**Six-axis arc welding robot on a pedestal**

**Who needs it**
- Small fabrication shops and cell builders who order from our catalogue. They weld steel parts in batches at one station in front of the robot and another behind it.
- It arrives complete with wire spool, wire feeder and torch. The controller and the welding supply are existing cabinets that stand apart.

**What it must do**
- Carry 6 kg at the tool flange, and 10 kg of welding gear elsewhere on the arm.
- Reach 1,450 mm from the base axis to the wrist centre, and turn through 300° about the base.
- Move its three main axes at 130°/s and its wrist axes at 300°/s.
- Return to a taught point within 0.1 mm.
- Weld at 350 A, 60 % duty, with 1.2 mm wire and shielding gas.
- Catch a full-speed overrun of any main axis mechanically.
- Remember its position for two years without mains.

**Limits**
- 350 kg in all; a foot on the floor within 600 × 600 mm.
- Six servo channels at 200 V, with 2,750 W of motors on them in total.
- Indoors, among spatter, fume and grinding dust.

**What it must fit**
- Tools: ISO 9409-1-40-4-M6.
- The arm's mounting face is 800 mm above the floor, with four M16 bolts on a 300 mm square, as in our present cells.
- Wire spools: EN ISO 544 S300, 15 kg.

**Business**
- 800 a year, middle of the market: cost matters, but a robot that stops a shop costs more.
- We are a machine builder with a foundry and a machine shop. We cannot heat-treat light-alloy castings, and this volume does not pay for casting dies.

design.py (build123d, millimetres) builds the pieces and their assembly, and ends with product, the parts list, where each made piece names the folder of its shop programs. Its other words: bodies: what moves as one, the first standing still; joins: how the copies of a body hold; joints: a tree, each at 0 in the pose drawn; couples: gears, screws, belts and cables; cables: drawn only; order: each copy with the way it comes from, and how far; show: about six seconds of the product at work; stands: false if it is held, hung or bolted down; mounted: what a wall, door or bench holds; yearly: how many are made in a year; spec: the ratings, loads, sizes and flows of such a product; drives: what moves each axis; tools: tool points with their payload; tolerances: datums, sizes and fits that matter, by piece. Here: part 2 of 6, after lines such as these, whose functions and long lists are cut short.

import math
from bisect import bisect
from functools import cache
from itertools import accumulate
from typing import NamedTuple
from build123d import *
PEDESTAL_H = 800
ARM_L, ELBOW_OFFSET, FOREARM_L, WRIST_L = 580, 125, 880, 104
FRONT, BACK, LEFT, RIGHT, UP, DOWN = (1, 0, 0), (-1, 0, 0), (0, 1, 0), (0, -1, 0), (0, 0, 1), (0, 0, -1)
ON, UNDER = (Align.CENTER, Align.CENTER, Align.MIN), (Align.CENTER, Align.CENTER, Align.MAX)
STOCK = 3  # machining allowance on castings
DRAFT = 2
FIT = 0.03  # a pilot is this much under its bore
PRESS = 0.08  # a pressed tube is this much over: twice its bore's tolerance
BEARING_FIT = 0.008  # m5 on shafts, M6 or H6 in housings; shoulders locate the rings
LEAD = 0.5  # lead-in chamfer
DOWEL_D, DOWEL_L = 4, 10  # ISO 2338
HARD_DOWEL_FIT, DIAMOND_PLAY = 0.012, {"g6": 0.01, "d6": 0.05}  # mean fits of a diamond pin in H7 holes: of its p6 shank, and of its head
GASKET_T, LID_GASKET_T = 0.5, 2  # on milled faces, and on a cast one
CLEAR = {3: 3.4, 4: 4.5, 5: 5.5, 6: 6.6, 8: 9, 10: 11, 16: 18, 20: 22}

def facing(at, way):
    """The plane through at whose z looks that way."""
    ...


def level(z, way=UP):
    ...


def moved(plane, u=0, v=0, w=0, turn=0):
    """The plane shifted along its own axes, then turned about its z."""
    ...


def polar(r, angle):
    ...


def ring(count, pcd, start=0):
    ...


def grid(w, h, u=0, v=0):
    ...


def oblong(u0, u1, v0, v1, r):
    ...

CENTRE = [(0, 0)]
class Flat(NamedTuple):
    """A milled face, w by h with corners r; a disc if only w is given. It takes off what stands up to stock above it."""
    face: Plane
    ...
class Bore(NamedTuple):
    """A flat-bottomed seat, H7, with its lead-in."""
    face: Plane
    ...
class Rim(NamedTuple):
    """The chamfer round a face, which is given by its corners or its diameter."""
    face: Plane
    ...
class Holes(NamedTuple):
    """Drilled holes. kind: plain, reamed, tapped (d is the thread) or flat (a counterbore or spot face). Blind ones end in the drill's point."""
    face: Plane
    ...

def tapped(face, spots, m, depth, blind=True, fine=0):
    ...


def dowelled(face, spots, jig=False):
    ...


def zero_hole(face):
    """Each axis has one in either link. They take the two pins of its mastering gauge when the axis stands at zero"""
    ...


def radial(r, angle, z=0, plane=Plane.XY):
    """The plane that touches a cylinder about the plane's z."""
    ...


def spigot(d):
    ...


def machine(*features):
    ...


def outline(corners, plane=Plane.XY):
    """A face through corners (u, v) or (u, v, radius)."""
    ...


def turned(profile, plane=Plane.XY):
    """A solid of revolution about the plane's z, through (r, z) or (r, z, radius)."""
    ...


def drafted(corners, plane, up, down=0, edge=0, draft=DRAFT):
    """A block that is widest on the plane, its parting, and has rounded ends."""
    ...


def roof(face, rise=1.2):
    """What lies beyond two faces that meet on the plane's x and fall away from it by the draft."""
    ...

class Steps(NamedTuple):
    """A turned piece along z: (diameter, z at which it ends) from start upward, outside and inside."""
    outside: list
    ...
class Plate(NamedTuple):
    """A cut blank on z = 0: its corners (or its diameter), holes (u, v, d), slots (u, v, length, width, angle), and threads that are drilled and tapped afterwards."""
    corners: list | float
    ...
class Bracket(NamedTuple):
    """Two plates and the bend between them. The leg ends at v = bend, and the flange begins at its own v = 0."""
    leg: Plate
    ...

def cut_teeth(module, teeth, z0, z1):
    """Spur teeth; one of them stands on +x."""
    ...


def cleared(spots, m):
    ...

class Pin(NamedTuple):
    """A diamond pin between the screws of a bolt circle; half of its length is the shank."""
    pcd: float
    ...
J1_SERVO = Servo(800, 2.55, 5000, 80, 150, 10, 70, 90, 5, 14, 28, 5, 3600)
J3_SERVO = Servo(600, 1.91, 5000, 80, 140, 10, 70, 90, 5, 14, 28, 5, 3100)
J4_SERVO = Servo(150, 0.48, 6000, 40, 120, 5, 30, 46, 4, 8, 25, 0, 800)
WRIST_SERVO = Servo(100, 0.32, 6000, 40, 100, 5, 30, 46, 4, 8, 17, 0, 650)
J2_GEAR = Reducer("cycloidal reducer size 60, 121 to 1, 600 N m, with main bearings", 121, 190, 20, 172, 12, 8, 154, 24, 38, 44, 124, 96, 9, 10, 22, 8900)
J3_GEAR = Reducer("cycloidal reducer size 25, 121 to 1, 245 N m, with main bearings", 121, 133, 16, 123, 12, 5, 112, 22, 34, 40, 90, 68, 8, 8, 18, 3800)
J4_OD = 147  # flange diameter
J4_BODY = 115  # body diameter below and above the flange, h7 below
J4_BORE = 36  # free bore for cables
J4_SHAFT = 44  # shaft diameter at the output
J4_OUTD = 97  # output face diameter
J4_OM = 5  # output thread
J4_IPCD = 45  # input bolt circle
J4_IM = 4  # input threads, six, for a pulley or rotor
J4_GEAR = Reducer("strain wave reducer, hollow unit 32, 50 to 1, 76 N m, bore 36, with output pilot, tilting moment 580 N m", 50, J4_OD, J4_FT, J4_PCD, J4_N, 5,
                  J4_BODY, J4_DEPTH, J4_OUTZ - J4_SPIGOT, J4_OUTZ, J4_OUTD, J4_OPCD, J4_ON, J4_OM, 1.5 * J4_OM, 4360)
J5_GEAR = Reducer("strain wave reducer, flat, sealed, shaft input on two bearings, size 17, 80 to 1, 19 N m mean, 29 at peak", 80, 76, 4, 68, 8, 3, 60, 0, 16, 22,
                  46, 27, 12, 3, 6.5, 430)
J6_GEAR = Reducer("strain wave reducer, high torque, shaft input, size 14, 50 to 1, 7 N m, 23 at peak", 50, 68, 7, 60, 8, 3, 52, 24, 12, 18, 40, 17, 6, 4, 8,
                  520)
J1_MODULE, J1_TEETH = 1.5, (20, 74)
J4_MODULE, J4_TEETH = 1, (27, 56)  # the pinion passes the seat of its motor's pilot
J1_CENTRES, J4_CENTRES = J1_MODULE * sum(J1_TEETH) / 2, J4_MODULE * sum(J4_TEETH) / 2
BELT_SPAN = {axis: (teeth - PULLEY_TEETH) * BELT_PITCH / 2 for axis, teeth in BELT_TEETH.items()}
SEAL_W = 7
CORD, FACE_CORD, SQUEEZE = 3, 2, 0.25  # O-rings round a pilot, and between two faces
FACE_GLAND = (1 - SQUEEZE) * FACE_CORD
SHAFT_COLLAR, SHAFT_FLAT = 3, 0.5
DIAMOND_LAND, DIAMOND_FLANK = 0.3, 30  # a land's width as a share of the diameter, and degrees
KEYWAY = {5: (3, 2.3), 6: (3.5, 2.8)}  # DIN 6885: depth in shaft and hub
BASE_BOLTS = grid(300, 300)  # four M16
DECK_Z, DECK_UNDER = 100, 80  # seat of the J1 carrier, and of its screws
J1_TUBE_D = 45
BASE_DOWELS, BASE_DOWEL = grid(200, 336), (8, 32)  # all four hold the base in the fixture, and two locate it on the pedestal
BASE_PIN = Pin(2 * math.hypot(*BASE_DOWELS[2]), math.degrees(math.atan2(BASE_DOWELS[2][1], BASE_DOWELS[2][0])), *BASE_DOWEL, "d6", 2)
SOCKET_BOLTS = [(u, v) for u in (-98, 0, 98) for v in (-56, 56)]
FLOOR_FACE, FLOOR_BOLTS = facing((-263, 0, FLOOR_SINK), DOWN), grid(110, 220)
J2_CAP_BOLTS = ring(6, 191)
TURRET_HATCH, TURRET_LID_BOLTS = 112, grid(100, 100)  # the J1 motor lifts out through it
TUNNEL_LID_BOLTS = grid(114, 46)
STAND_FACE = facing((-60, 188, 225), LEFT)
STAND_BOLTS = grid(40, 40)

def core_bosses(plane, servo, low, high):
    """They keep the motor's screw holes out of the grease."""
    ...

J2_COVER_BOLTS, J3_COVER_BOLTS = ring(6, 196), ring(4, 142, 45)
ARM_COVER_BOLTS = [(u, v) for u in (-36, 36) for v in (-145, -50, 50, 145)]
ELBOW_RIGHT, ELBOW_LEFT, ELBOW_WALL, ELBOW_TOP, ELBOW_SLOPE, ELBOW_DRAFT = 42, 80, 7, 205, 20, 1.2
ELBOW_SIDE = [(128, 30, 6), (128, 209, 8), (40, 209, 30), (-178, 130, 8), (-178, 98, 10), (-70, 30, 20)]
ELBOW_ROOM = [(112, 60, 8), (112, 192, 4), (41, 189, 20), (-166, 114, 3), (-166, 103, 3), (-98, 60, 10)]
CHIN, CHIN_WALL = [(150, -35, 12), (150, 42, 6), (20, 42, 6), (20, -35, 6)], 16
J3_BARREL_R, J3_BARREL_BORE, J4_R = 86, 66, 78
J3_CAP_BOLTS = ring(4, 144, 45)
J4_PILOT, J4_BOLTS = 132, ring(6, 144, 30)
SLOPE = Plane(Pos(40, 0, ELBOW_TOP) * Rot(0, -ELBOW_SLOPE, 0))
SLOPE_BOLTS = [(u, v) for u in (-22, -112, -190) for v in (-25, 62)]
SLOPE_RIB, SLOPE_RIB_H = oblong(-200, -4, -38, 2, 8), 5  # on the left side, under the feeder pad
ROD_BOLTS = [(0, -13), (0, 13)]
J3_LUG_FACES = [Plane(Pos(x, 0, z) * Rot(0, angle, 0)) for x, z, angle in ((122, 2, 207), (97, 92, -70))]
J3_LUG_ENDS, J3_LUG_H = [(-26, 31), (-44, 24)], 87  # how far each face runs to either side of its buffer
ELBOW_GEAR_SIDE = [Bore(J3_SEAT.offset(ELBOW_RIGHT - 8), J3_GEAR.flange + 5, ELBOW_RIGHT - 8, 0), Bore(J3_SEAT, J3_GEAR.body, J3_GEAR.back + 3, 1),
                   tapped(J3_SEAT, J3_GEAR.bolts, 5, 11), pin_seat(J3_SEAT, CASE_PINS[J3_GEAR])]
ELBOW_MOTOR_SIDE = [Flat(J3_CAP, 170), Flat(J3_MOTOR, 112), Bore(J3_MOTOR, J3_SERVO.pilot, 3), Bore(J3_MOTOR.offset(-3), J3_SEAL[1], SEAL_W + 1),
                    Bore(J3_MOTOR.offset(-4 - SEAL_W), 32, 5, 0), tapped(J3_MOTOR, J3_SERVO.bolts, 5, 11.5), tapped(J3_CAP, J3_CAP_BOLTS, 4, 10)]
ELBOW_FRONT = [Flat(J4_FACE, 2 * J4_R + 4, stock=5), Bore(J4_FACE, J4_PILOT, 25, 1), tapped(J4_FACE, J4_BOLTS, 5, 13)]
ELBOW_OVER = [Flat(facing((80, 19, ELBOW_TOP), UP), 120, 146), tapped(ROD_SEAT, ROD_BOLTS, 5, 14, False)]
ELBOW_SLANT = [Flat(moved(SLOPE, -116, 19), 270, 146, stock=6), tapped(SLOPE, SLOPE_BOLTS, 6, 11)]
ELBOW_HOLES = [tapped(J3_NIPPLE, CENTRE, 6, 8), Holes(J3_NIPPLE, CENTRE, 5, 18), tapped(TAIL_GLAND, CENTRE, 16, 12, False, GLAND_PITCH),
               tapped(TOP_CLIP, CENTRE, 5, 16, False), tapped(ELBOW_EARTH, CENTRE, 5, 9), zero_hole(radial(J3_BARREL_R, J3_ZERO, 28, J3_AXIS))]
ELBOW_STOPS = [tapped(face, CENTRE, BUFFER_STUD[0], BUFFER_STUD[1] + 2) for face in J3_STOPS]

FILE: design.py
@cache
def elbow_casting():
    j3, j4, wall = facing((0, 0, 0), LEFT), facing((0, 0, ELBOW_OFFSET), FRONT), ELBOW_WALL
    toe, heel, nape, brow = (face.from_local_coords((u, 0)) for face, ends in zip(J3_LUG_FACES, J3_LUG_ENDS) for u in ends)
    lug = [(toe.X, toe.Z, 4), (toe.X, 10, 20), (134, 42, 20), (134, brow.Z, 4), (brow.X, brow.Z, 4), (nape.X, nape.Z, 8), (heel.X, heel.Z, 8)]
    with BuildPart() as outer:
        add(drafted(ELBOW_SIDE, Plane.XZ, ELBOW_RIGHT, ELBOW_LEFT, edge=5, draft=ELBOW_DRAFT))
        add(turned([(0, 1 - ELBOW_RIGHT), (J3_BARREL_R - 2, 1 - ELBOW_RIGHT, 3), (J3_BARREL_R, 0), (80, 125 + STOCK), (0, 125 + STOCK)], j3))
        fillet(outer.edges(Select.NEW), 4)
        add(turned([(0, 100), (J4_R - 1, 105.5, 12), (J4_R - 1, 135 + STOCK - 1), (0, 135 + STOCK + 1)], j4))
        fillet(outer.edges(Select.NEW), 3)
        add(drafted(SLOPE_RIB, Plane(SLOPE.location * Plane.XZ.offset(6 - ELBOW_LEFT).location), 0, 6 + SLOPE_RIB_H, edge=3))
        add(drafted(CHIN, Plane.XZ, ELBOW_RIGHT - 2, 54, edge=4))
        add(drafted(lug, Plane.XZ, J3_LUG_H, edge=2, draft=ELBOW_DRAFT))
    with BuildPart() as room:
        add(drafted(ELBOW_ROOM, Plane.XZ, ELBOW_RIGHT - wall, ELBOW_LEFT - wall, draft=ELBOW_DRAFT))
        add(drafted(oblong(88, 142, -27, 34, 8), Plane.XZ, ELBOW_RIGHT - 2 - CHIN_WALL, 54 - wall))
        add(drafted(oblong(88, 112, 20, 70, 6), Plane.XZ, 20, 40))
        add(drafted(oblong(50, 115, 40, 86, 8), Plane.XZ.offset(ELBOW_RIGHT), 0, CHIN_WALL + 2, edge=3), mode=Mode.SUBTRACT)  # behind the stops' lug
        add(turned([(0, -50), (76, -50), (76, 36 + STOCK), (0, 36 + STOCK)], j3), mode=Mode.SUBTRACT)  # seat of the reducer
        add(turned([(0, -65), (65, -65), (66, -12), (53, -12), (53, 9), (70, 9, 4), (70, 22, 4), (13, 22), (13, 36 + STOCK), (J3_BARREL_BORE, 36 + STOCK, 5),
                    (J3_BARREL_BORE, 150), (0, 150)], j3))
        core_bosses(j3, J3_SERVO, 18, 24)
        add(drafted(oblong(-30, 30, 40, 80, 8), Plane.XZ.offset(-44), 0, 26))  # way for the J3 leads
        add(turned([(0, 109), (J4_PILOT / 2 - STOCK, 109), (J4_PILOT / 2 - STOCK, 160), (0, 160)], j4))
        add(drafted(oblong(-150, -36, -16, 53, 14), SLOPE.offset(-24), 50))
    return outer.part, room.part


def make_elbow_housing():
    outer, room = elbow_casting()
    with BuildPart() as housing:
        add(outer)
        add(room, mode=Mode.SUBTRACT)
        machine(*ELBOW_GEAR_SIDE, *ELBOW_MOTOR_SIDE, *ELBOW_FRONT, *ELBOW_OVER, *ELBOW_SLANT, *ELBOW_HOLES, *ELBOW_STOPS)
    return housing.part


# ================================================================ forearm
ROOT_X, ROOT_T, ROOT_PILOT = 184, 13, 100
ROOT_FACE = facing((ROOT_X, 0, 0), BACK)
ROOT_R, ROOT_CORNERS, ROOT_PAIR = 69, (45, 135, 225, 315), (-5, 5)
ROOT_BOLTS = [polar(ROOT_R, corner + side) for corner in ROOT_CORNERS for side in ROOT_PAIR]
TUBE_ROWS = [(73, 195), (68, 228), (60, 300), (54.5, 380), (51.5, 470), (49, 560), (46, 620), (44, 660)]  # radius, x
TUBE_WALL = 5.5
HEAD_X, HEAD_R, HEAD_W, FORK_GAP, CROTCH_X = 625, 47, 48, 36, 776
J5_SIDE, J6_SIDE = facing((FOREARM_L, HEAD_W, 0), LEFT), facing((FOREARM_L, -HEAD_W, 0), RIGHT)
SIDE_BOLTS = [(-212, 0), *grid(50, 66, -73)]
PLATE_BOLTS = [(0, -33), (0, 33)]
HEAD_TOP = facing((705, 0, HEAD_R + 1), UP)
HEAD_TOP_BOLTS = grid(84, 60)
FORK_BEARING, FORK_SEAL = (50, 65, 7), (50, 60, 4)
GRIP_X, GRIP_L, GRIP_D = 570, 20, (86.4, 83.6)  # the wrist leads' grip wedges in the taper of the bore
FOREARM_EARTH = moved(J5_SIDE, -170, 33.5, turn=201)  # under the side cover

FOREARM_ROOT = [Flat(ROOT_FACE, 2 * J4_R + 4, stock=5), Bore(ROOT_FACE, ROOT_PILOT, 5), Holes(ROOT_FACE, ROOT_BOLTS, CLEAR[6], ROOT_T)]
FOREARM_LEFT = [Flat(moved(J5_SIDE, -104), 318, 110), Bore(J5_SIDE, J5_GEAR.body, 14), tapped(J5_SIDE, J5_GEAR.bolts, 3, 13, False),
                tapped(J5_SIDE, SIDE_BOLTS + [(u - BELT_SPAN["J5"], v) for u, v in PLATE_BOLTS], 4, 13, False), tapped(FOREARM_EARTH, CENTRE, 5, 13, False)]
FOREARM_RIGHT = [Flat(moved(J6_SIDE, -104), 318, 110), Bore(J6_SIDE, FORK_BEARING[1] - BEARING_FIT, 9), Bore(J6_SIDE.offset(-9), FORK_SEAL[1], 5, 0.3),
                 tapped(J6_SIDE, SIDE_BOLTS + [(u - BELT_SPAN["J6"], v) for u, v in PLATE_BOLTS], 4, 13, False)]
FOREARM_OVER = [Flat(HEAD_TOP, 124, 94), tapped(HEAD_TOP, HEAD_TOP_BOLTS, 4, 12, False)]
HEAD_SIDE = [*oblong(HEAD_X, FOREARM_L + HEAD_R, -HEAD_R, HEAD_R, 24)[2:], *oblong(HEAD_X, FOREARM_L + HEAD_R, -HEAD_R, HEAD_R, HEAD_R - 0.5)[:2]]
FOREARM_RIMS = [Rim(ROOT_FACE, 2 * J4_R), *(Rim(moved(side, -FOREARM_L), HEAD_SIDE) for side in (J5_SIDE, J6_SIDE))]
FOREARM_ZERO = zero_hole(facing((FOREARM_L, -42, -HEAD_R), DOWN))
ROOT_SEATS = {way: [Flat(facing((ROOT_X + ROOT_T + 6, 36.5 * way[1], z), way), 12, 48, 5.99, 42) for z in (-56, 56)]
              for way in (LEFT, RIGHT)}  # under the heads


def tube(rows):
    with BuildPart() as solid:
        with BuildSketch() as half:
            with BuildLine():
                Spline([(x, r) for r, x in rows])
                Polyline(rows[-1][::-1], (rows[-1][1], 0), (rows[0][1], 0), rows[0][::-1])
            make_face()
        revolve(axis=Axis.X)
    return solid.part


@cache
def forearm_casting():
    axis, side, neck = facing((0, 0, 0), FRONT), HEAD_W + STOCK, ROOT_X + ROOT_T + 3
    crotch = [(CROTCH_X - 60, -HEAD_R - 4), (CROTCH_X - 1.2, -HEAD_R - 4, 22), (CROTCH_X, 0), (CROTCH_X - 1.2, HEAD_R + 4, 22), (CROTCH_X - 60, HEAD_R + 4)]
    with BuildPart() as head:
        extrude(outline(HEAD_SIDE, Plane.XZ), side + 1, both=True)
        add(drafted(oblong(HEAD_X - 10, FOREARM_L + 60, -side, side, 4), Plane.XY, 60, 60, draft=1.2), mode=Mode.INTERSECT)
    with BuildPart() as outer:
        add(tube(TUBE_ROWS))
        for quarter in range(4):  # recesses for the root screws
            with Locations(Rot(90 * quarter, 0, 0)):
                add(loft([outline([(n, n, 20), (100, n - 2), (100, 100), (n - 2, 100)], Plane.YZ.offset(x)) for x, n in ((neck - 6, 31), (neck + 110, 40))],
                         mode=Mode.PRIVATE), mode=Mode.SUBTRACT)
        add(turned([(0, ROOT_X - STOCK - 1), (J4_R, ROOT_X - STOCK + 1), (J4_R, neck - 1.5, 2), (0, neck + 3)], axis))
        add(head.part)
        add(drafted(oblong(-54, 54, -39, 39, 12), HEAD_TOP.offset(-4), 4 + STOCK))
        add(drafted(oblong(CROTCH_X - 30, FOREARM_L + 80, -FORK_GAP, FORK_GAP, 6), Plane.XY, 60, 60, draft=-1.2) -
            extrude(outline(crotch, Plane.XZ), 60, both=True, mode=Mode.PRIVATE), mode=Mode.SUBTRACT)
    with BuildPart() as room:
        add(tube([(46, ROOT_X - 30), (46, 230), (49, 310), *((r - TUBE_WALL, x) for r, x in TUBE_ROWS[3:-2]), (39, 620), (35, 665)]))
        extrude(outline(oblong(650, CROTCH_X - 7, -37, 37, 16), Plane.XZ), 36, both=True)
        extrude(outline(oblong(675, 767, -27, 27, 5), Plane.XZ), side + 20, both=True)
        add(drafted(oblong(-34, 34, -26, 26, 10), HEAD_TOP.offset(-14), 36))
    return outer.part, room.part


def make_forearm():
    outer, room = forearm_casting()
    with BuildPart() as forearm:
        add(outer)
        add(room, mode=Mode.SUBTRACT)
        machine(*FOREARM_ROOT, *FOREARM_LEFT, *FOREARM_RIGHT, *FOREARM_OVER, *ROOT_SEATS[LEFT], *ROOT_SEATS[RIGHT], *FOREARM_RIMS, FOREARM_ZERO)
    return forearm.part


# ================================================================ wrist body
WRIST_R, WRIST_W, NOSE_R, MITRE_ROOM = 36, 34, 31, 34
J5_OUT = facing((0, HEAD_W + J5_GEAR.thick - J5_GEAR.out, 0), LEFT)
J5_HEADS, TRUNNION_FACE = facing((0, 23, 0), RIGHT), facing((0, -WRIST_W, 0), RIGHT)
J6_SEAT = facing((70, 0, 0), FRONT)
TRUNNION_BOLTS = ring(4, 42, 45)

WRIST_LEFT = [Flat(J5_OUT.offset(4), 2 * WRIST_R + 6, stock=5), Bore(J5_OUT.offset(4), J5_GEAR.hub, 4), Holes(J5_OUT, J5_GEAR.hub_bolts, CLEAR[3], 7)]
WRIST_RIGHT = [Flat(TRUNNION_FACE, 2 * WRIST_R + 6, stock=5), Bore(TRUNNION_FACE, MITRE_ROOM, WRIST_W + 23), tapped(TRUNNION_FACE, TRUNNION_BOLTS, 3, 8)]
WRIST_FRONT = [Flat(J6_SEAT, 74), Bore(J6_SEAT, J6_GEAR.body, J6_GEAR.back + 1), tapped(J6_SEAT, J6_GEAR.bolts, 3, 7)]
MITRE_INLET, MITRE_OUTLET = facing((-WRIST_R, 0, 0), BACK), facing((0, 0, -WRIST_R), DOWN)  # grease of the mitre gears
# J6's gauge sits on the tool flange's pin and reaches back to the second zero hole.
WRIST_HOLES = [*(hole for port in (MITRE_INLET, MITRE_OUTLET) for hole in (tapped(port, CENTRE, 6, 8), Holes(port, CENTRE, 5, WRIST_R - MITRE_ROOM / 2 + 1))),
               zero_hole(facing((0, -26, -WRIST_R), DOWN)), zero_hole(facing((65, 0, -J6_GEAR.flange / 2), DOWN))]


@cache
def wrist_casting():
    j5, j6, side = facing((0, 0, 0), LEFT), facing((0, 0, 0), FRONT), WRIST_W + 2
    with BuildPart() as outer:
        add(turned([(0, -side - 2), (WRIST_R, -side - 2, 5), (WRIST_R, side + 2, 5), (0, side + 2)], j5))
        add(turned([(0, 0), (NOSE_R + 1, 0), (NOSE_R, 54, 8), (J6_GEAR.flange / 2, 60, 4), (J6_GEAR.flange / 2, 74), (0, 74)], j6))
        for face in (*(facing(Vector(way) * (side + 1), way) for way in (LEFT, RIGHT)), J6_SEAT.offset(STOCK)):
            add(roof(face), mode=Mode.SUBTRACT)
    with BuildPart() as room:
        add(turned([(0, -55), (MITRE_ROOM / 2 - 2.5, -55), (MITRE_ROOM / 2 - 2.5, 20), (0, 20)], j5))
        add(turned([(0, 0), (18, 0), (18, 26), (23.5, 34), (23.5, 92), (0, 92)], j6))
    return outer.part, room.part


def make_wrist_body():
    outer, room = wrist_casting()
    with BuildPart() as wrist:
        add(outer)
        add(room, mode=Mode.SUBTRACT)
        machine(*WRIST_LEFT, *WRIST_RIGHT, *WRIST_FRONT, *WRIST_HOLES)
    return wrist.part


# ================================================================ cast covers, each with its joint face on z = 0
SHOULDER_CAP = dict(rim=102, flange=8, foot=86, top=74, height=48, edge=12)
ELBOW_CAP = dict(rim=79, flange=6, foot=65, top=56, height=85, edge=9)
CAP_WALL, COVER_STOCK = 4, 1.5
SHOULDER_CAP_CUTS = [Flat(level(0, DOWN), 210), Holes(level(0, DOWN), J2_CAP_BOLTS, CLEAR[5], SHOULDER_CAP["flange"])]
SHOULDER_CAP_SEAT = SHOULDER_CAP["flange"] - COVER_STOCK
SHOULDER_CAP_SPOTS = Holes(level(SHOULDER_CAP["flange"]), J2_CAP_BOLTS, 14, COVER_STOCK, "flat")  # spot faces under the heads
ELBOW_CAP_CUTS = [Flat(level(0, DOWN), 164), Holes(level(0, DOWN), J3_CAP_BOLTS, CLEAR[4], ELBOW_CAP["flange"])]
SIDE_COVER_L, SIDE_COVER_R, SIDE_COVER_H, SIDE_COVER_SEAT = 220, 44, 22 - GASKET_T, 14
BELT_ROOM = Flat(facing((-92, 0, SIDE_COVER_H - 3), DOWN), 218, 32, stock=COVER_STOCK + 1)  # milled, it clears the pulleys by 2
SIDE_COVER_CUTS = [Flat(facing((-88, 0, 0), DOWN), 274, 98), Holes(level(0, DOWN), SIDE_BOLTS, CLEAR[4], SIDE_COVER_SEAT)]
SIDE_COVER_SINKS = [Holes(level(SIDE_COVER_H), SIDE_BOLTS, 8, SIDE_COVER_H - SIDE_COVER_SEAT, "flat")]


def cap_casting(rim, flange, foot, top, height, edge):
    low = -COVER_STOCK
    return (turned([(0, low), (rim, low), (rim - 0.4, flange, 1.5), (foot, flange, 2), (top, height, edge), (0, height)]),
            turned([(0, low), (foot - CAP_WALL, low), (foot - CAP_WALL - 0.4, flange), (top - CAP_WALL + 0.6, height - CAP_WALL, edge - CAP_WALL),
                    (0, height - CAP_WALL)]))


def cast_piece(casting, *features):
    outer, room = casting
    with BuildPart() as piece:
        add(outer)
        add(room, mode=Mode.SUBTRACT)
        machine(*features)
    return piece.part


def make_shoulder_cap():
    return cast_piece(cap_casting(**SHOULDER_CAP), *SHOULDER_CAP_CUTS, SHOULDER_CAP_SPOTS)


def make_elbow_cap():
    return cast_piece(cap_casting(**ELBOW_CAP), *ELBOW_CAP_CUTS)


def side_outline(wall):
    r = SIDE_COVER_R - wall
    return oblong(wall - SIDE_COVER_L, r, -r, r, r - 0.5)[:2] + oblong(wall - SIDE_COVER_L, r, -r, r, 14 - wall)[2:]


def side_boss(u, v):
    return oblong(u - 6, u + 6, *sorted((v - math.copysign(6, v), 2 * v)), 5.5) if v else oblong(u - 20, u + 6, -6, 6, 5.5)


@cache
def side_cover_casting():
    def block(wall, top):
        return drafted(side_outline(wall), level(-COVER_STOCK), top + COVER_STOCK, edge=7 - wall, draft=3)

    with BuildPart() as room:
        add(block(3.5, BELT_ROOM.face.origin.Z - COVER_STOCK))
        for u, v in SIDE_BOLTS:  # bosses, each run out into its wall
            add(drafted(side_boss(u, v), level(-COVER_STOCK), SIDE_COVER_H, draft=-DRAFT), mode=Mode.SUBTRACT)
    return block(0, SIDE_COVER_H), room.part


def make_side_cover():
    return cast_piece(side_cover_casting(), *SIDE_COVER_CUTS, BELT_ROOM, *SIDE_COVER_SINKS)


# ================================================================ pedestal
FOOT_W, TOP_W, PLATE_T, TOP_T = 500, 370, 20, 19  # the robot's four seats are milled level after welding
ANCHORS = grid(420, 420)  # four M20
COLUMN_W, COLUMN_WALL, COLUMN_R, COLUMN_H = 250, 8, 16, PEDESTAL_H - PLATE_T - TOP_T
FOOT_PLATE = Plate(oblong(-FOOT_W / 2, FOOT_W / 2, -FOOT_W / 2, FOOT_W / 2, 10), PLATE_T)
FOOT_PLATE_HOLES = Holes(level(PLATE_T), ANCHORS, CLEAR[20], PLATE_T)
TOP_PLATE = Plate(oblong(-TOP_W / 2, TOP_W / 2, -TOP_W / 2, TOP_W / 2, 10), PLATE_T, [(0, 0, 120)])
TOP_DOWELS = [(v, -u) for u, v in BASE_DOWELS]
TOP_PLATE_HOLES = [Holes(level(PLATE_T), BASE_BOLTS, CLEAR[16], PLATE_T),
                   Holes(level(PLATE_T), [TOP_DOWELS[k] for k in (0, 1, 3)], BASE_DOWEL[0], PLATE_T, "reamed"),
                   Holes(level(PLATE_T), [TOP_DOWELS[2]], BASE_PIN.d - BASE_PIN.step, PLATE_T, "reamed")]
TOP_PLATE_SEATS = [Flat(facing((x, y, TOP_T), UP), 60, stock=PLATE_T - TOP_T) for x, y in BASE_BOLTS]
FOOT_PLATE_RIM, TOP_PLATE_RIMS = Rim(level(PLATE_T), FOOT_PLATE.corners), [Rim(face, TOP_PLATE.corners) for face in (level(0, DOWN), level(PLATE_T))]
GUSSET = Plate([(12, 0), (95, 0), (95, 15), (15, 160), (0, 160), (0, 12)], 10)  # its heel clears the column's weld


def make_foot_plate():
    with BuildPart() as plate:
        extrude(FOOT_PLATE.blank(), PLATE_T)
        machine(FOOT_PLATE_HOLES, FOOT_PLATE_RIM)
    return plate.part


def make_top_plate():
    with BuildPart() as plate:
        extrude(TOP_PLATE.blank(), PLATE_T)
        machine(*TOP_PLATE_RIMS, *TOP_PLATE_HOLES, *TOP_PLATE_SEATS)
    return plate.part


def make_column():
    with BuildPart() as column:
        with BuildSketch():
            RectangleRounded(COLUMN_W, COLUMN_W, COLUMN_R)
            RectangleRounded(COLUMN_W - 2 * COLUMN_WALL, COLUMN_W - 2 * COLUMN_WALL, COLUMN_R - COLUMN_WALL, mode=Mode.SUBTRACT)
        extrude(amount=COLUMN_H)
    return column.part


def make_gusset():
    with BuildPart() as gusset:
        extrude(GUSSET.blank(), GUSSET.thickness)
    return gusset.part


# ================================================================ lids and plates
SOCKETS = {"encoders": (-66, -12), "feeder": (-22, -12), "power": (22, -12), "welding": (66, -12)}
SOCKET_D, SOCKET_W, SOCKET_SCREWS = 30, 40, grid(31, 31)
GAS_UNION, DRAIN_UNION, EARTH = (-40, 26), (52, 26), (0, 30)
CONNECTOR_PLATE = Plate(oblong(-107, 107, -64, 64, 6), 3,
                        [*cleared(SOCKET_BOLTS, 5), *((u, v, SOCKET_D + 0.5) for u, v in SOCKETS.values()), (*GAS_UNION, 16.5),
                                                            (*DRAIN_UNION, 16.5), *cleared([EARTH], 5)],
                        taps={3: [(u + a, v + b) for u, v in SOCKETS.values() for a, b in SOCKET_SCREWS]})
CLIP_REACH = 25  # from a harness clip's screw to the bundle
FLOOR_CLIP = (63, CLIP_REACH)
BOX_FLOOR = Plate(oblong(-76, 76, -115, 115, 6), 3, cleared(FLOOR_BOLTS, 4) + cleared([FLOOR_CLIP], 5))
BOARD_AT, BOARD_W, BOARD_L, BOARD_R, BOARD_T, BOARD_GAP = (-13, 0), 38, 70, 4, 1.6, 5
BOARD_BOLTS = grid(28, 60)
BOARD_IN, BOARD_OUT = (0, 24), (0, -21)  # its two plugs
BATTERY_AT, BATTERY_BOLTS = (20, 0), [(0, -32), (0, 32)]
TURRET_LID_PLATE = Plate(oblong(-61, 61, -61, 61, 12), 4, cleared(TURRET_LID_BOLTS, 5),
                         taps={3: [(BOARD_AT[0] + u, v) for u, v in BOARD_BOLTS] + [(BATTERY_AT[0], v) for _, v in BATTERY_BOLTS]})
JUNCTION_BOLTS, ELBOW_JUNCTION_BOLTS = [(-27, 0), (27, 0)], [(0, -19), (0, 19)]
ELBOW_JUNCTION_AT = (-70, 13)
GLANDS = {"upper power": (20, -103, 0), "encoders": (16, -103, 29), "feeder": (16, -77, 13)}  # thread and place, over the elbow junction
TUNNEL_LID_PLATE = Plate(oblong(-65, 65, -34, 34, 8), 3, cleared(TUNNEL_LID_BOLTS, 5) + cleared(JUNCTION_BOLTS, 4))
# Steel rings spread the output screws' full preload, 45 and 28 kN each, to about 60 MPa on the lower arm. At the low end of the tightening scatter
# friction then holds 1820 N m at J2 and 710 at J3, and the pins 610 and 275 more; the drives give 1470 and 585 at most
RING_T = 8
SHOULDER_RING = Plate(120, RING_T, [(0, 0, 68), *cleared(J2_GEAR.hub_bolts, 10)])
ELBOW_RING = Plate(89, RING_T, [(0, 0, 43), *cleared(J3_GEAR.hub_bolts, 8)])
# Under each pair of forearm screws, which it spreads to 50 MPa
ROOT_PLATE = Plate([(54, 0, 4), (75.5, -21.5, 2.5), (75.5, 21.5, 2.5)], 4, cleared([polar(ROOT_R, side) for side in ROOT_PAIR], 6))
COVER_T = 2.5
SHOULDER_COVER = Plate(212, COVER_T, cleared(J2_COVER_BOLTS, 4))
ELBOW_COVER = Plate(156, COVER_T, cleared(J3_COVER_BOLTS, 4))
HARNESS_SLOT, HARNESS_SLOTS, SADDLE_BOLTS = (90, 42), [(0, -90), (0, 90)], [(-21, 0), (21, 0)]
HARNESS_COVER = Plate(oblong(-43, 43, -160, 160, 14), COVER_T, cleared(ARM_COVER_BOLTS + SADDLE_BOLTS, 4),
                      [(u, v, *HARNESS_SLOT, 90) for u, v in HARNESS_SLOTS])
HEAD_COVER = Plate(oblong(-50, 50, -37, 37, 8), COVER_T, cleared(HEAD_TOP_BOLTS, 4))
# The slots give 3 to pass the belt over the flanges, and 2 to tension it
BELT_PLATE = Plate([(22, -39, 4), (22, -11, 4), (20, -7, 4), (20, 7, 4), (22, 11, 4), (22, 39, 4), (-22, 39, 4), (-22, 11, 4), (-20, 7, 4), (-20, -7, 4),
                    (-22, -11, 4), (-22, -39, 4)], 5,
                   [(0, 0, WRIST_SERVO.pilot + 0.2)], [(u, v, 10.5, CLEAR[4], 0) for u, v in PLATE_BOLTS], {4: WRIST_SERVO.bolts})
FEEDER_AT, FEEDER_BOLTS = (-240, 30), grid(216, 80, 0, 5)
VALVE_AT, VALVE_BOLTS = (-67, 72), [(-22, 0), (22, 0)]
FEEDER_PLATE = Plate([(-362, -24, 8), (-215, -38, 30), (-12, -38, 8), (-12, 92, 8), (-362, 92, 8)], 8,
                     taps={6: [(FEEDER_AT[0] + u, FEEDER_AT[1] + v) for u, v in FEEDER_BOLTS], 4: [(VALVE_AT[0] + u, VALVE_AT[1]) for u, _ in VALVE_BOLTS],
                           **{size: [(u, v) for m, u, v in GLANDS.values() if m == size] for size in (16, 20)}})
FEEDER_PLATE_HOLES = [Holes(level(FEEDER_PLATE.thickness), spots, CLEAR[m], FEEDER_PLATE.thickness)
                      for m, spots in ((6, SLOPE_BOLTS), (4, [(ELBOW_JUNCTION_AT[0], ELBOW_JUNCTION_AT[1] + v) for _, v in ELBOW_JUNCTION_BOLTS]))]
INSULATOR = Plate(oblong(-12, 12, -48, 58, 4), 10)  # the feeder is live while welding
BUSH_D, BUSH_L = 8, 12  # the bushes reach 6 into the insulators, so that no screw sees the feeder's foot
INSULATOR_HOLES = Holes(level(INSULATOR.thickness), [(0, v) for _, v in FEEDER_BOLTS[1:3]], BUSH_D, INSULATOR.thickness)


def flat_piece(plate, *features):
    with BuildPart() as piece:
        extrude(plate.blank(), plate.thickness)
        machine(*plate.threads, *features)
    return piece.part


def make_connector_plate():
    return flat_piece(CONNECTOR_PLATE)


def make_box_floor():
    return flat_piece(BOX_FLOOR)


def make_turret_lid():
    return flat_piece(TURRET_LID_PLATE)


def make_tunnel_lid():
    return flat_piece(TUNNEL_LID_PLATE)


def make_shoulder_ring():
    return flat_piece(SHOULDER_RING)


def make_elbow_ring():
    return flat_piece(ELBOW_RING)


def make_root_plate():
    return flat_piece(ROOT_PLATE)


def make_shoulder_cover():
    return flat_piece(SHOULDER_COVER)


def make_elbow_cover():
    return flat_piece(ELBOW_COVER)


def make_harness_cover():
    return flat_piece(HARNESS_COVER)


def make_head_cover():
    return flat_piece(HEAD_COVER)


def make_belt_motor_plate():
    return flat_piece(BELT_PLATE)


def make_feeder_plate():
    return flat_piece(FEEDER_PLATE, *FEEDER_PLATE_HOLES)


def make_insulator():
    return flat_piece(INSULATOR, INSULATOR_HOLES)


def gasket(outside, window, bolts, m, bosses=()):
    """A frame with its screw holes"""
    with BuildSketch() as sheet:
        add(outline(outside))
        add(outline(window), mode=Mode.SUBTRACT)
        for boss in bosses:
            add(outline(boss))
        add(outline(outside), mode=Mode.INTERSECT)
        with Locations(*bolts):
            Circle(CLEAR[m] / 2, mode=Mode.SUBTRACT)
    return sheet.sketch


def side_gasket():
    return gasket(side_outline(0), side_outline(4), SIDE_BOLTS, 4, [side_boss(u, v) for u, v in SIDE_BOLTS])


def head_gasket():
    return gasket(HEAD_COVER.corners, oblong(-35, 35, -27, 27, 10), HEAD_TOP_BOLTS, 4)


def lid_gasket():
    return gasket(TURRET_LID_PLATE.corners, oblong(-52, 52, -52, 52, 40), TURRET_LID_BOLTS, 5)


def make_side_gasket():
    with BuildPart() as piece:
        extrude(side_gasket(), GASKET_T)
    return piece.part


def make_head_gasket():
    with BuildPart() as piece:
        extrude(head_gasket(), GASKET_T)
    return piece.part


def make_lid_gasket():
    with BuildPart() as piece:
        extrude(lid_gasket(), LID_GASKET_T)
    return piece.part


def make_battery_board():
    with BuildPart() as board:
        with BuildSketch():
            RectangleRounded(BOARD_W, BOARD_L, BOARD_R)
            with Locations(*BOARD_BOLTS):
                Circle(3.2 / 2, mode=Mode.SUBTRACT)
        extrude(amount=BOARD_T)
    return board.part


# ================================================================ bent brackets
# The stand lies with u backward and v up, from the middle of its four screws.
STAND_PLANE = moved(STAND_FACE, turn=180)
SPOOL_AT, CONDUIT_AT = (81, 191), (7, 53)
SPOOL_STAND = Bracket(
    Plate([(-32, -32, 8), (50, -32, 30), (116, 150, 40), (116, 226, 40), (91, 266, 40), (91, 358, 20), (120, 391, 8), (120, 408), (-27, 408), (-27, 391, 8),
           (25, 358, 20), (25, 170, 60), (-32, 40, 30)], 8, [*cleared(STAND_BOLTS, 8), (*SPOOL_AT, 13.5), (48, 378, 13.5)]),
    408, 90, 12, Plate([(-27, 0), (120, 0), (120, 82, 15), (-27, 82, 15)], 8, [(*CONDUIT_AT, 16.5)]))
SENSOR_BOLTS = ring(4, 32, 45)
TORCH_TILT, CLAMP_AT = 18, 54
CLAMP_W, CLAMP_L, CLAMP_H, CLAMP_GAP, TORCH_D = 50, 40, 20, 1, 26
CLAMP_BOLTS = grid(38, 24)
# A dowel and a diamond pin opposite it locate each joint from the adaptor to the clamp, and one dowel keys the torch in its seat
TORCH_PINS, TORCH_KEY = [Pin(pcd, 180, DOWEL_D, DOWEL_L) for pcd in (52, 32, 38)], 4
FOOT_DOWELS, SENSOR_DOWELS, CLAMP_DOWELS = (ring(2, pin.pcd) for pin in TORCH_PINS)
TORCH_ARM = Bracket(
    Plate([(-28, -25, 15), (28, -25, 15), (28, 140), (-28, 140)], 6, cleared(SENSOR_BOLTS, 5)),
    140, 90 + TORCH_TILT, 8, Plate([(-28, 0), (28, 0), (28, CLAMP_AT + 24, 4), (-28, CLAMP_AT + 24, 4)], 6,
                                   cleared([(u, CLAMP_AT + v) for u, v in CLAMP_BOLTS], 5)))
TORCH_ARM_HOLES = [Holes(face, spots, DOWEL_D, TORCH_ARM.leg.thickness, "reamed")
                   for face, spots in ((level(0, DOWN), SENSOR_DOWELS), (-moved(TORCH_ARM.flange_plane, 0, CLAMP_AT), CLAMP_DOWELS))]


def bent_piece(bracket, *features):
    with BuildPart() as piece:
        extrude(bracket.leg.blank(), bracket.leg.thickness)
        revolve(piece.faces().sort_by(Axis.Y)[-1], bracket.axis, bracket.angle)
        extrude(bracket.flange_plane * bracket.flange.blank(), bracket.flange.thickness)
        machine(*features)
    return piece.part


def make_spool_stand():
    return bent_piece(SPOOL_STAND)


def make_torch_arm():
    return bent_piece(TORCH_ARM, *TORCH_ARM_HOLES)


# ================================================================ turned pieces, each along its own z
J1_TUBE = Steps([(48, 0), (J1_TUBE_D + PRESS, DECK_Z - DECK_UNDER), (J1_TUBE_D - 0.1, 121)], [(41, 121)], -5)
J1_WHEEL_Z, J1_WHEEL_PILOT, J1_WHEEL_WEB, J1_WHEEL_BOLTS = 173, 52, 7, ring(6, 62)
J1_WHEEL = Steps([(J1_MODULE * (J1_TEETH[1] + 2), 12)], [(J1_WHEEL_PILOT, J1_WHEEL_WEB), (76, 12)])
J1_WHEEL_HOLES = [Holes(level(J1_WHEEL_WEB), J1_WHEEL_BOLTS, CLEAR[4], J1_WHEEL_WEB)]
J1_PINION_TEETH = (14.5, J1_SERVO.shaft_l + 0.5)
J1_PINION = Steps([(25, J1_PINION_TEETH[0]), (J1_MODULE * (J1_TEETH[0] + 2), J1_PINION_TEETH[1])], [(J1_SERVO.shaft, J1_PINION_TEETH[1])],
                  SHAFT_COLLAR)
J4_WHEEL_W, J4_WHEEL_BOLTS = 8, ring(6, J4_IPCD)

J4_WHEEL = Steps([(J4_BORE - FIT, 0), (J4_MODULE * (J4_TEETH[1] + 2), J4_WHEEL_W)], [(28, J4_WHEEL_W)], -4)
J4_WHEEL_HOLES = [Holes(level(J4_WHEEL_W), J4_WHEEL_BOLTS, CLEAR[J4_IM], J4_WHEEL_W)]
J4_PINION_TEETH = (16, 25.5)
J4_PINION = Steps([(20, J4_PINION_TEETH[0]), (J4_MODULE * (J4_TEETH[0] + 2), J4_PINION_TEETH[1])], [(J4_SERVO.shaft, J4_PINION_TEETH[1])], 5.5)
J4_SET_SCREW = facing((10, 0, 9.5), FRONT)
J4_PINION_HOLES = [tapped(J4_SET_SCREW, CENTRE, 4, 7, False)]

# The mount is a cup that holds J4's reducer and motor at their centre distance, and their gears in grease. Every way out has a seal: O-rings under
# the reducer's flange, the motor and the disc, and lip seals on the cable tube and the motor's shaft. No screw hole opens into the grease
J4_SEAT, J4_MOUNT_H, J4_MOUNT_PILOT, J4_HEADS = 14, 35, 8, 8.5
J4_FLOOR, J4_CUP_BACK, J4_WHEEL_ROOM, J4_BACK, J4_BLOCK = -20, -24, -39, -52, 34
J4_SEAL, J4_MOTOR_RING, J4_DISC_RING = (24, 35, SEAL_W), (34, 1.5), 54
J4_MOUNT = Steps([(J4_PILOT - 2, -J4_MOUNT_PILOT), (spigot(J4_PILOT), 0), (2 * J4_R, J4_MOUNT_H)],
                 [(J4_SEAL[1], J4_BACK + SEAL_W + 1), (28, J4_WHEEL_ROOM), (J4_WHEEL.outside[-1][0] + 3, J4_FLOOR), (J4_BODY, J4_SEAT - FACE_GLAND),
                  (J4_BODY + 2.6 * FACE_CORD, J4_SEAT), (J4_OD + 1, J4_MOUNT_H)], J4_BACK)
J4_MOUNT_HOLES = [Holes(level(J4_MOUNT_H), J4_BOLTS, 9, J4_MOUNT_H - J4_HEADS, "flat"), Holes(level(J4_HEADS), J4_BOLTS, CLEAR[5], J4_HEADS),
                  tapped(level(J4_SEAT), J4_GEAR.bolts, J4_GEAR.screw, 10.2)]
# Grease goes in beside the pinion and out across the case, by two channels that pass the reducer's body behind its O-ring
J4_PORTS, J4_PORT_Z, J4_CHANNEL_D, J4_CHANNEL_DEPTH, J4_CHANNEL_END = (0, 240), 6, 20, 3, 8
J4_INLET, J4_OUTLET = (radial(J4_R, angle, J4_PORT_Z) for angle in J4_PORTS)
J4_CHANNELS = Holes(level(J4_CHANNEL_END), [polar((J4_BODY - J4_CHANNEL_D) / 2 + J4_CHANNEL_DEPTH, angle) for angle in J4_PORTS], J4_CHANNEL_D,
                    J4_CHANNEL_END - J4_FLOOR, "flat")
J4_GREASE_WAYS = [hole for port in (J4_INLET, J4_OUTLET) for hole in (tapped(port, CENTRE, 6, 8), Holes(port, CENTRE, 3, J4_R - J4_BODY / 2))]
J4_MOTOR = facing((J4_CENTRES, 0, J4_BACK), DOWN)
J4_BLOCK_SIDES = [Flat(moved(level(J4_CUP_BACK, DOWN), *polar(J4_BLOCK + 18, angle), turn=angle), 36, J4_PILOT + 4, stock=J4_CUP_BACK - J4_BACK)
                  for angle in (90, 180, 270)]
J4_MOTOR_GROOVE = Flat(J4_MOTOR.offset(-1.1), J4_MOTOR_RING[0] + 3.2, stock=1.1, hole=J4_MOTOR_RING[0] - 1)
J4_MOTOR_SIDE = [Bore(J4_MOTOR, J4_SERVO.pilot, J4_FLOOR - J4_BACK + 0.5), tapped(J4_MOTOR, J4_SERVO.bolts, 4, 8.5)]
J4_MOUNT_ZERO, J4_DISC_ZERO = (zero_hole(radial(J4_R, 120, z)) for z in (8, 3.5))
SIDE_CLIP, CLIP_SPACER = facing((-J4_R, 0, 9), BACK), (5.3, 10, 8)  # the spacer lifts the harness over the stops' lug
SIDE_CLIP_THREAD = tapped(SIDE_CLIP, CENTRE, 5, 12)
J4_DISC_FACE, J4_DISC_H, J4_DISC_RECESS, J4_TUBE_D = 10, 14, 3, 25
J4_DISC = Steps([(2 * J4_R, J4_DISC_FACE), (spigot(ROOT_PILOT), J4_DISC_H)],
                [(J4_OUTD, 0), (J4_DISC_RING + 2 * FACE_CORD, FACE_GLAND), (J4_SHAFT + 3, 2.5), (J4_TUBE_D, J4_DISC_H)], -J4_DISC_RECESS)
J4_DISC_HOLES = [Holes(level(J4_DISC_H), J4_GEAR.hub_bolts, CLEAR[J4_OM], J4_DISC_H),
                 tapped(level(J4_DISC_FACE), ROOT_BOLTS, 6, J4_DISC_FACE + J4_DISC_RECESS, False)]
J4_TUBE = Steps([(J4_SEAL[0] - 0.1, 2), (J4_TUBE_D + PRESS, J4_DISC_H), (28, J4_DISC_H + 3)], [(19, J4_DISC_H + 3)], -96, 0.3, nose=3)
J4_TRACK = 25  # this much of its end is hardened for the seal's lip

CROSS_BEARING = (8, 16, 5)
CROSS_SEAT = CROSS_BEARING[1] + BEARING_FIT  # only the inner rings are pressed
TRUNNION_H, TRUNNION_PILOT = HEAD_W - WRIST_W, 10
TRUNNION = Steps([(MITRE_ROOM - FIT, 0), (FORK_BEARING[0] + BEARING_FIT, TRUNNION_H - 2), (54, TRUNNION_H)],
                 [(CROSS_SEAT, CROSS_BEARING[2] - TRUNNION_PILOT), (13.5, TRUNNION_H - CROSS_BEARING[2]), (CROSS_SEAT, TRUNNION_H)], -TRUNNION_PILOT, 0.3)
TRUNNION_HOLES = [Holes(level(TRUNNION_H), TRUNNION_BOLTS, CLEAR[3], TRUNNION_H)]
PULLEY_Z, PULLEY_HUB, PULLEY_L, PULLEY_FLANGE = 4.5, 4.5, 12.5, 0.8  # from the side of the fork
MITRE_MODULE, MITRE_TEETH, MITRE_FACE, MITRE_BACK, MITRE_SCREW = 1.5, 20, 6, WRIST_W - TRUNNION_PILOT, 20
CROSS_SHAFT = Steps([(CROSS_BEARING[0] - FIT, MITRE_BACK - HEAD_W), (CROSS_BEARING[0] + BEARING_FIT, 0), (10.5, PULLEY_Z),
                     (CROSS_BEARING[0] - FIT, PULLEY_Z + PULLEY_L)], [], 12 - HEAD_W, 0.3)
CROSS_SHAFT_FLATS = [Flat(facing((CROSS_BEARING[0] / 2 - SHAFT_FLAT, 0, z), FRONT), 14, 4, 0.5, 1) for z in (MITRE_SCREW - HEAD_W, PULLEY_Z + PULLEY_HUB / 2)]

NOSE_L, NOSE_HEADS, J6_SEAL = 21, 17.5, (J6_GEAR.hub, J6_GEAR.body, 5)
WRIST_NOSE = Steps([(J6_GEAR.flange, NOSE_L)], [(J6_GEAR.body, NOSE_L)], lead=0.3)
WRIST_NOSE_HOLES = [Holes(level(NOSE_L), J6_GEAR.bolts, 6.4, NOSE_L - NOSE_HEADS, "flat"), Holes(level(NOSE_HEADS), J6_GEAR.bolts, CLEAR[3], NOSE_HEADS)]
# Tool face to ISO 9409-1-40-4-M6: rim 50, recess 25, four M6 and a 6 pin on 40
# The heads of J6's output screws lie 8 below the face, clear of a tool's centring boss
FLANGE_H, FLANGE_WEB, FLANGE_RECESS, FLANGE_SPIGOT = 16, 4, 25, 10
FLANGE_BOLTS, FLANGE_PIN = ring(4, 40, 45), [(20, 0)]
PIN_L = 14
TOOL_FLANGE = Steps([(FLANGE_SPIGOT - FIT, 0), (50 - FIT, FLANGE_H)], [(0, FLANGE_WEB), (FLANGE_RECESS, FLANGE_H)], -3)
TOOL_FLANGE_HOLES = [Holes(level(FLANGE_WEB), J6_GEAR.hub_bolts, CLEAR[4], FLANGE_WEB), tapped(level(FLANGE_H), FLANGE_BOLTS, 6, FLANGE_H, False),
                     Holes(level(FLANGE_H), FLANGE_PIN, 6, PIN_L / 2, "reamed", True)]
SENSOR_D, SENSOR_FOOT, ADAPTOR_H, ADAPTOR_HEADS = 62, ring(4, 52, 20), 15, 5
TOOL_ADAPTOR = Steps([(FLANGE_RECESS - FIT, 0), (SENSOR_D, ADAPTOR_H)], [], -3.5)  # it keeps the welding current off the flange
TOOL_ADAPTOR_HOLES = [Holes(level(ADAPTOR_H), FLANGE_BOLTS, 13, ADAPTOR_H - ADAPTOR_HEADS, "flat"),
                      Holes(level(ADAPTOR_HEADS), FLANGE_BOLTS, CLEAR[6], ADAPTOR_HEADS),
                      tapped(level(ADAPTOR_H), SENSOR_FOOT, 4, ADAPTOR_H, False), Holes(level(0, DOWN), FLANGE_PIN, 6, PIN_L / 2 + 0.2, "reamed", True),
                      dowelled(level(ADAPTOR_H), FOOT_DOWELS)]


def round_piece(steps, *features):
    with BuildPart() as piece:
        revolve(steps.section(), Axis.Z)
        machine(*features)
    return piece.part


def make_j1_cable_tube():
    return round_piece(J1_TUBE)


def round_corner(piece, d, z):
    """A sharp inside corner would crack in the quench."""
    fillet(piece.edges().filter_by(GeomType.CIRCLE).sort_by_distance((d / 2, 0, z))[0], LEAD)


def make_j1_wheel():
    with BuildPart() as wheel:
        revolve(J1_WHEEL.section(), Axis.Z)
        round_corner(wheel, J1_WHEEL.inside[1][0], J1_WHEEL_WEB)
        machine(*J1_WHEEL_HOLES)
        cut_teeth(J1_MODULE, J1_TEETH[1], 0, J1_WHEEL.outside[-1][1])
    return wheel.part


def cut_keyway(servo, z0, z1):
    with Locations((0, 0, z0)):
        Box(servo.shaft / 2 + KEYWAY[servo.key][1], servo.key, z1 - z0, align=(Align.MIN, Align.CENTER, Align.MIN), mode=Mode.SUBTRACT)


def make_j1_pinion():
    with BuildPart() as pinion:
        revolve(J1_PINION.section(), Axis.Z)
        cut_keyway(J1_SERVO, SHAFT_COLLAR, J1_PINION_TEETH[1])
        cut_teeth(J1_MODULE, J1_TEETH[0], *J1_PINION_TEETH)
    return pinion.part


def make_j4_wheel():
    with BuildPart() as wheel:
        revolve(J4_WHEEL.section(), Axis.Z)
        round_corner(wheel, *J4_WHEEL.outside[0])
        machine(*J4_WHEEL_HOLES)
        cut_teeth(J4_MODULE, J4_TEETH[1], 0, J4_WHEEL_W)
    return wheel.part


def make_j4_pinion():
    with BuildPart() as pinion:
        revolve(J4_PINION.section(), Axis.Z)
        round_corner(pinion, *J4_PINION.outside[0])
        machine(*J4_PINION_HOLES)
        cut_teeth(J4_MODULE, J4_TEETH[0], *J4_PINION_TEETH)
    return pinion.part


def make_j4_mount():
    return round_piece(J4_MOUNT, *J4_BLOCK_SIDES, *J4_MOTOR_SIDE, J4_MOTOR_GROOVE, *J4_MOUNT_HOLES, J4_CHANNELS, *J4_GREASE_WAYS, J4_MOUNT_ZERO,
                       SIDE_CLIP_THREAD)


def make_j4_disc():
    return round_piece(J4_DISC, *J4_DISC_HOLES, J4_DISC_ZERO)


def make_j4_cable_tube():
    return round_piece(J4_TUBE)


def make_trunnion():
    return round_piece(TRUNNION, *TRUNNION_HOLES)


def make_cross_shaft():
    return round_piece(CROSS_SHAFT, *CROSS_SHAFT_FLATS)


def make_wrist_nose():
    return round_piece(WRIST_NOSE, *WRIST_NOSE_HOLES)


def make_tool_flange():
    return round_piece(TOOL_FLANGE, *TOOL_FLANGE_HOLES)


def make_tool_adaptor():
    return round_piece(TOOL_ADAPTOR, *TOOL_ADAPTOR_HOLES)


# ================================================================ torch clamp and cable rod
CLAMP_AXIS = CLAMP_H + CLAMP_GAP / 2
CLAMP_BASE_HOLES, CLAMP_CAP_HOLES = tapped(level(CLAMP_H), CLAMP_BOLTS, 5, CLAMP_H, False), Holes(level(CLAMP_H), CLAMP_BOLTS, CLEAR[5], CLAMP_H)
CLAMP_BASE_DOWELS = [dowelled(level(0, DOWN), CLAMP_DOWELS, jig=True), Holes(level(0, DOWN), CENTRE, DOWEL_D, CLAMP_AXIS - TORCH_D / 2 + 0.5, "reamed")]
ROD_D, ROD_BLOCK = 12, (30, 40, 25)
ROD_PIN, ROD_SCREW = (-7, 0), (7, 0)  # the pin keeps the rod from turning, and the screw takes up its play
ROD_BLOCK_HOLES = [Holes(facing((ROD_BLOCK[0] / 2, 0, ROD_BLOCK[2] / 2), FRONT), CENTRE, ROD_D + 0.2, ROD_BLOCK[0]),
                   Holes(level(ROD_BLOCK[2]), ROD_BOLTS, CLEAR[5], ROD_BLOCK[2]), tapped(level(ROD_BLOCK[2]), [ROD_SCREW], 5, 9, False),
                   Holes(level(ROD_BLOCK[2]), [ROD_PIN], 4, ROD_BLOCK[2])]
ROD_HOLE = Holes(level(ROD_D / 2), [(ROD_BLOCK[0] / 2 + ROD_PIN[0], 0)], 4, ROD_D)
ROD_PATH = [(115, 40, 30), (265, 50, 30)]  # a straight, then a bend upward: degrees and radius
EYE_R = 24
ROD_EYE = [(12, 180, EYE_R), (10, 90, EYE_R)]  # the same, turned to the left
ROD_TAIL = 14  # it closes the eye, and the torch cable is threaded through by its front end


def clamp_half(*holes):
    with BuildPart() as half:
        Box(CLAMP_W, CLAMP_L, CLAMP_H, align=ON)
        with Locations((0, 0, CLAMP_AXIS)):
            Cylinder(TORCH_D / 2, CLAMP_L, rotation=(90, 0, 0), mode=Mode.SUBTRACT)
        machine(*holes)
    return half.part


def make_clamp_base():
    return clamp_half(CLAMP_BASE_HOLES, *CLAMP_BASE_DOWELS)


def make_clamp_cap():
    return clamp_half(CLAMP_CAP_HOLES)


def make_rod_block():
    with BuildPart() as block:
        Box(*ROD_BLOCK, align=ON)
        machine(*ROD_BLOCK_HOLES)
    return block.part


def rod_line():
    """The rod's centre line, and the middle of its eye."""
    place, edges = Location(), []

    def run(length, angle, radius):
        nonlocal place
        start = place * Pos(length, 0, 0)
        arc = [start * Pos(0, 0, radius) * Rot(0, -share * angle, 0) * Pos(0, 0, -radius) for share in (0, 0.5, 1)]
        edges.extend([Edge.make_line(place.position, start.position), Edge.make_three_point_arc(*(p.position for p in arc))])
        place = arc[-1]
        return (start * Pos(0, 0, radius)).position

    for step in ROD_PATH:
        run(*step)
    place *= Rot(-90, 0, 0)
    eye, _ = (run(*step) for step in ROD_EYE)
    return Wire([*edges, Edge.make_line(place.position, (place * Pos(ROD_TAIL, 0, 0)).position)]), eye


def make_cable_rod():
    with BuildPart() as rod:
        with BuildSketch(Plane.YZ):
            Circle(ROD_D / 2)
        sweep(path=rod_line()[0])
        machine(ROD_HOLE)
    return rod.part


# ================================================================ standard parts
HEADS = {"ISO4762": {3: (5.5, 3, 2.5), 4: (7, 4, 3), 5: (8.5, 5, 4), 6: (10, 6, 5), 8: (13, 8, 6), 10: (16, 10, 8), 12: (18, 12, 10)},  # across, high, key
         "ISO7380": {3: (5.7, 1.65, 2), 4: (7.6, 2.2, 2.5), 5: (9.5, 2.75, 3)},
         "ISO4017": {12: (18, 7.5, 0), 16: (24, 10, 0)},
         "ISO4026": {3: (0, 0, 1.5), 4: (0, 0, 2), 5: (0, 0, 2.5), 6: (0, 0, 3), 10: (0, 0, 5)}}
FLANGE_NUT_H = 5


def hexagon(across, z0, z1, mode=Mode.ADD):
    with BuildSketch(Plane.XY.offset(z0)) as section:
        RegularPolygon(across / 2, 6, major_radius=False)
    extrude(section.sketch, z1 - z0, mode=mode)


@cache
def make_screw(standard, m, length):
    across, high, key = HEADS[standard][m]
    with BuildPart() as screw:
        Cylinder(m / 2, length, align=UNDER)
        if standard == "ISO4762":
            Cylinder(across / 2, high, align=ON)
        if standard == "ISO7380":
            add(turned([(0, 0), (across / 2, 0), (across / 2, 0.2 * high), (0.42 * across, 0.55 * high), (0.22 * across, high), (0, high)]))
        if standard == "ISO4017":
            hexagon(across, 0, high)
        else:
            hexagon(key, high - 0.6 * (high or key), high, Mode.SUBTRACT)
    return screw.part


def make_nut(m, across, high):
    with BuildPart() as nut:
        hexagon(across, 0, high)
        Cylinder(m / 2, high, align=ON, mode=Mode.SUBTRACT)
    return nut.part


def make_flange_nut():
    with BuildPart() as nut:
        Cylinder(11.8 / 2, 1, align=ON)
        hexagon(8, 0, FLANGE_NUT_H)
        Cylinder(5 / 2, FLANGE_NUT_H, align=ON, mode=Mode.SUBTRACT)
    return nut.part


def make_ring(bore, outside, high):
    """A washer, spacer, pin or bearing ring on z = 0."""
    return round_piece(Steps([(outside, high)], [(bore, high)], lead=0))


def make_dowel(pin):
    """The round shank lies below z = 0, and the diamond head above, with its lands on y."""
    half, head, shank = pin.length / 2, (pin.d - DIAMOND_PLAY[pin.head]) / 2, (pin.d - pin.step + HARD_DOWEL_FIT) / 2
    slope = math.tan(math.radians(DIAMOND_FLANK))
    waist = DIAMOND_LAND * head + slope * head * math.sqrt(1 - DIAMOND_LAND ** 2)
    with BuildPart() as dowel:
        add(turned([(0, 0), (head, 0), (head, half - LEAD), (head - LEAD, half), (0, half)]))
        extrude(outline([(waist, 0), (0, waist / slope), (-waist, 0), (0, -waist / slope)]), half, mode=Mode.INTERSECT)
        add(turned([(0, -half), (shank - LEAD, -half), (shank, LEAD - half), (shank, 0), (0, 0)]))
    return dowel.part


def make_bearing_ring(bore, outside, width, inner):
    race = bore + (outside - bore) / 3
    return round_piece(Steps([(race if inner else outside, width)], [(bore if inner else race + 0.2, width)], lead=0.3))


def make_shaft_seal(d, outside, width):
    r, room = d / 2, (outside - d) / 2
    case = [(0.93, 0), (1, 0.1), (1, 0.9), (0.93, 1), (0.76, 1), (0.72, 0.28)]
    lip = [(0.3, 0.28), (0.3, 0.95), (0.23, 0.95), (0, 0.72), (0.2, 0.28), (0.22, 0)]
    return turned([(r + a * room, b * width) for a, b in case] + [(r + a * width, b * width) for a, b in lip])


def make_o_ring(bore, cord):
    with BuildPart() as o_ring:
        Torus((bore + cord) / 2, cord / 2)
    return o_ring.part


def make_key(servo):
    """It lies on z = 0, along x."""
    with BuildPart() as key:
        with BuildSketch():
            SlotOverall(servo.shaft_l - 8, servo.key)
        extrude(amount=servo.key)
    return key.part


def key_seat(servo):
    return Plane((servo.shaft / 2 - KEYWAY[servo.key][0], 0, servo.shaft_l / 2 + 2), x_dir=UP, z_dir=FRONT)


def make_fitting(m, thread, across, hex_h, *shank, bore=0):
    """A thread below z = 0, a hexagon, and a round shank above it: (diameter, z at which it ends)."""
    with BuildPart() as fitting:
        revolve(Steps([(m, hex_h), *shank], lead=0, start=-thread).section(), Axis.Z)
        hexagon(across, 0, hex_h)
        if bore:
            Cylinder(bore / 2, 2 * (thread + shank[-1][1]), mode=Mode.SUBTRACT)
    return fitting.part


def make_buffer(d, high, m, stud):
    return turned([(0, -stud), (m / 2, -stud), (m / 2, 0), (d / 2, 0), (d / 2, high, 3), (0, high)])


def make_tube_bush():
    """Its flange lies on z = 0, and its mouth is rounded."""
    r = J1_TUBE.inside[0][0] / 2
    return turned([(r - 1.5, -40), (r, -40), (r, 0), (r + 3.5, 0), (r + 3.5, 2.5), (r - 1.5, 2.5, 4)])


def make_eye_bolt():
    with BuildPart() as bolt:
        add(turned([(0, -17), (5, -17), (5, 0), (12.5, 0), (12.5, 4), (8, 8), (0, 8)]))
        with Locations((0, 0, 23)):
            Torus(17.5, 5, rotation=(90, 0, 0))
    return bolt.part


def make_ring_terminal():
    with BuildPart() as terminal:
        with BuildSketch():
            Circle(9.5 / 2)
            Rectangle(9, 4, align=(Align.MIN, Align.CENTER))
            Circle(5.3 / 2, mode=Mode.SUBTRACT)
        extrude(amount=0.8)
        with Locations(facing((7.3, 0, 2.5), FRONT)):
            Cylinder(2.45, 10.5, align=ON)
    return terminal.part


# ================================================================ servo motors: flange face on z = 0, shaft along +z, sockets on +y
STATOR_END, BRAKE_END = 0.52, 0.72  # shares of the length
POWER_SOCKET, ENCODER_SOCKET = 0.35, 0.79


def servo_body(servo, z0, z1):
    """The square frame, with its corners cut away for the screws."""
    head = HEADS["ISO4762"][servo.screw][0] / 2 + 1
    with BuildSketch(Plane.XY.offset(z0)) as frame:
        Rectangle(servo.frame, servo.frame)
        with Locations(*ring(4, servo.pcd + 2 * math.sqrt(2) * head, 45)):
            RectangleRounded(4 * head, 4 * head, head, mode=Mode.SUBTRACT)
    extrude(frame.sketch, z1 - z0)


def servo_socket(servo, share):
    with Locations((0, 0.35 * servo.frame, -share * servo.length)):
        Box(0.3 * servo.frame, 0.3 * servo.frame, 0.12 * servo.length, align=(Align.CENTER, Align.MIN, Align.CENTER))
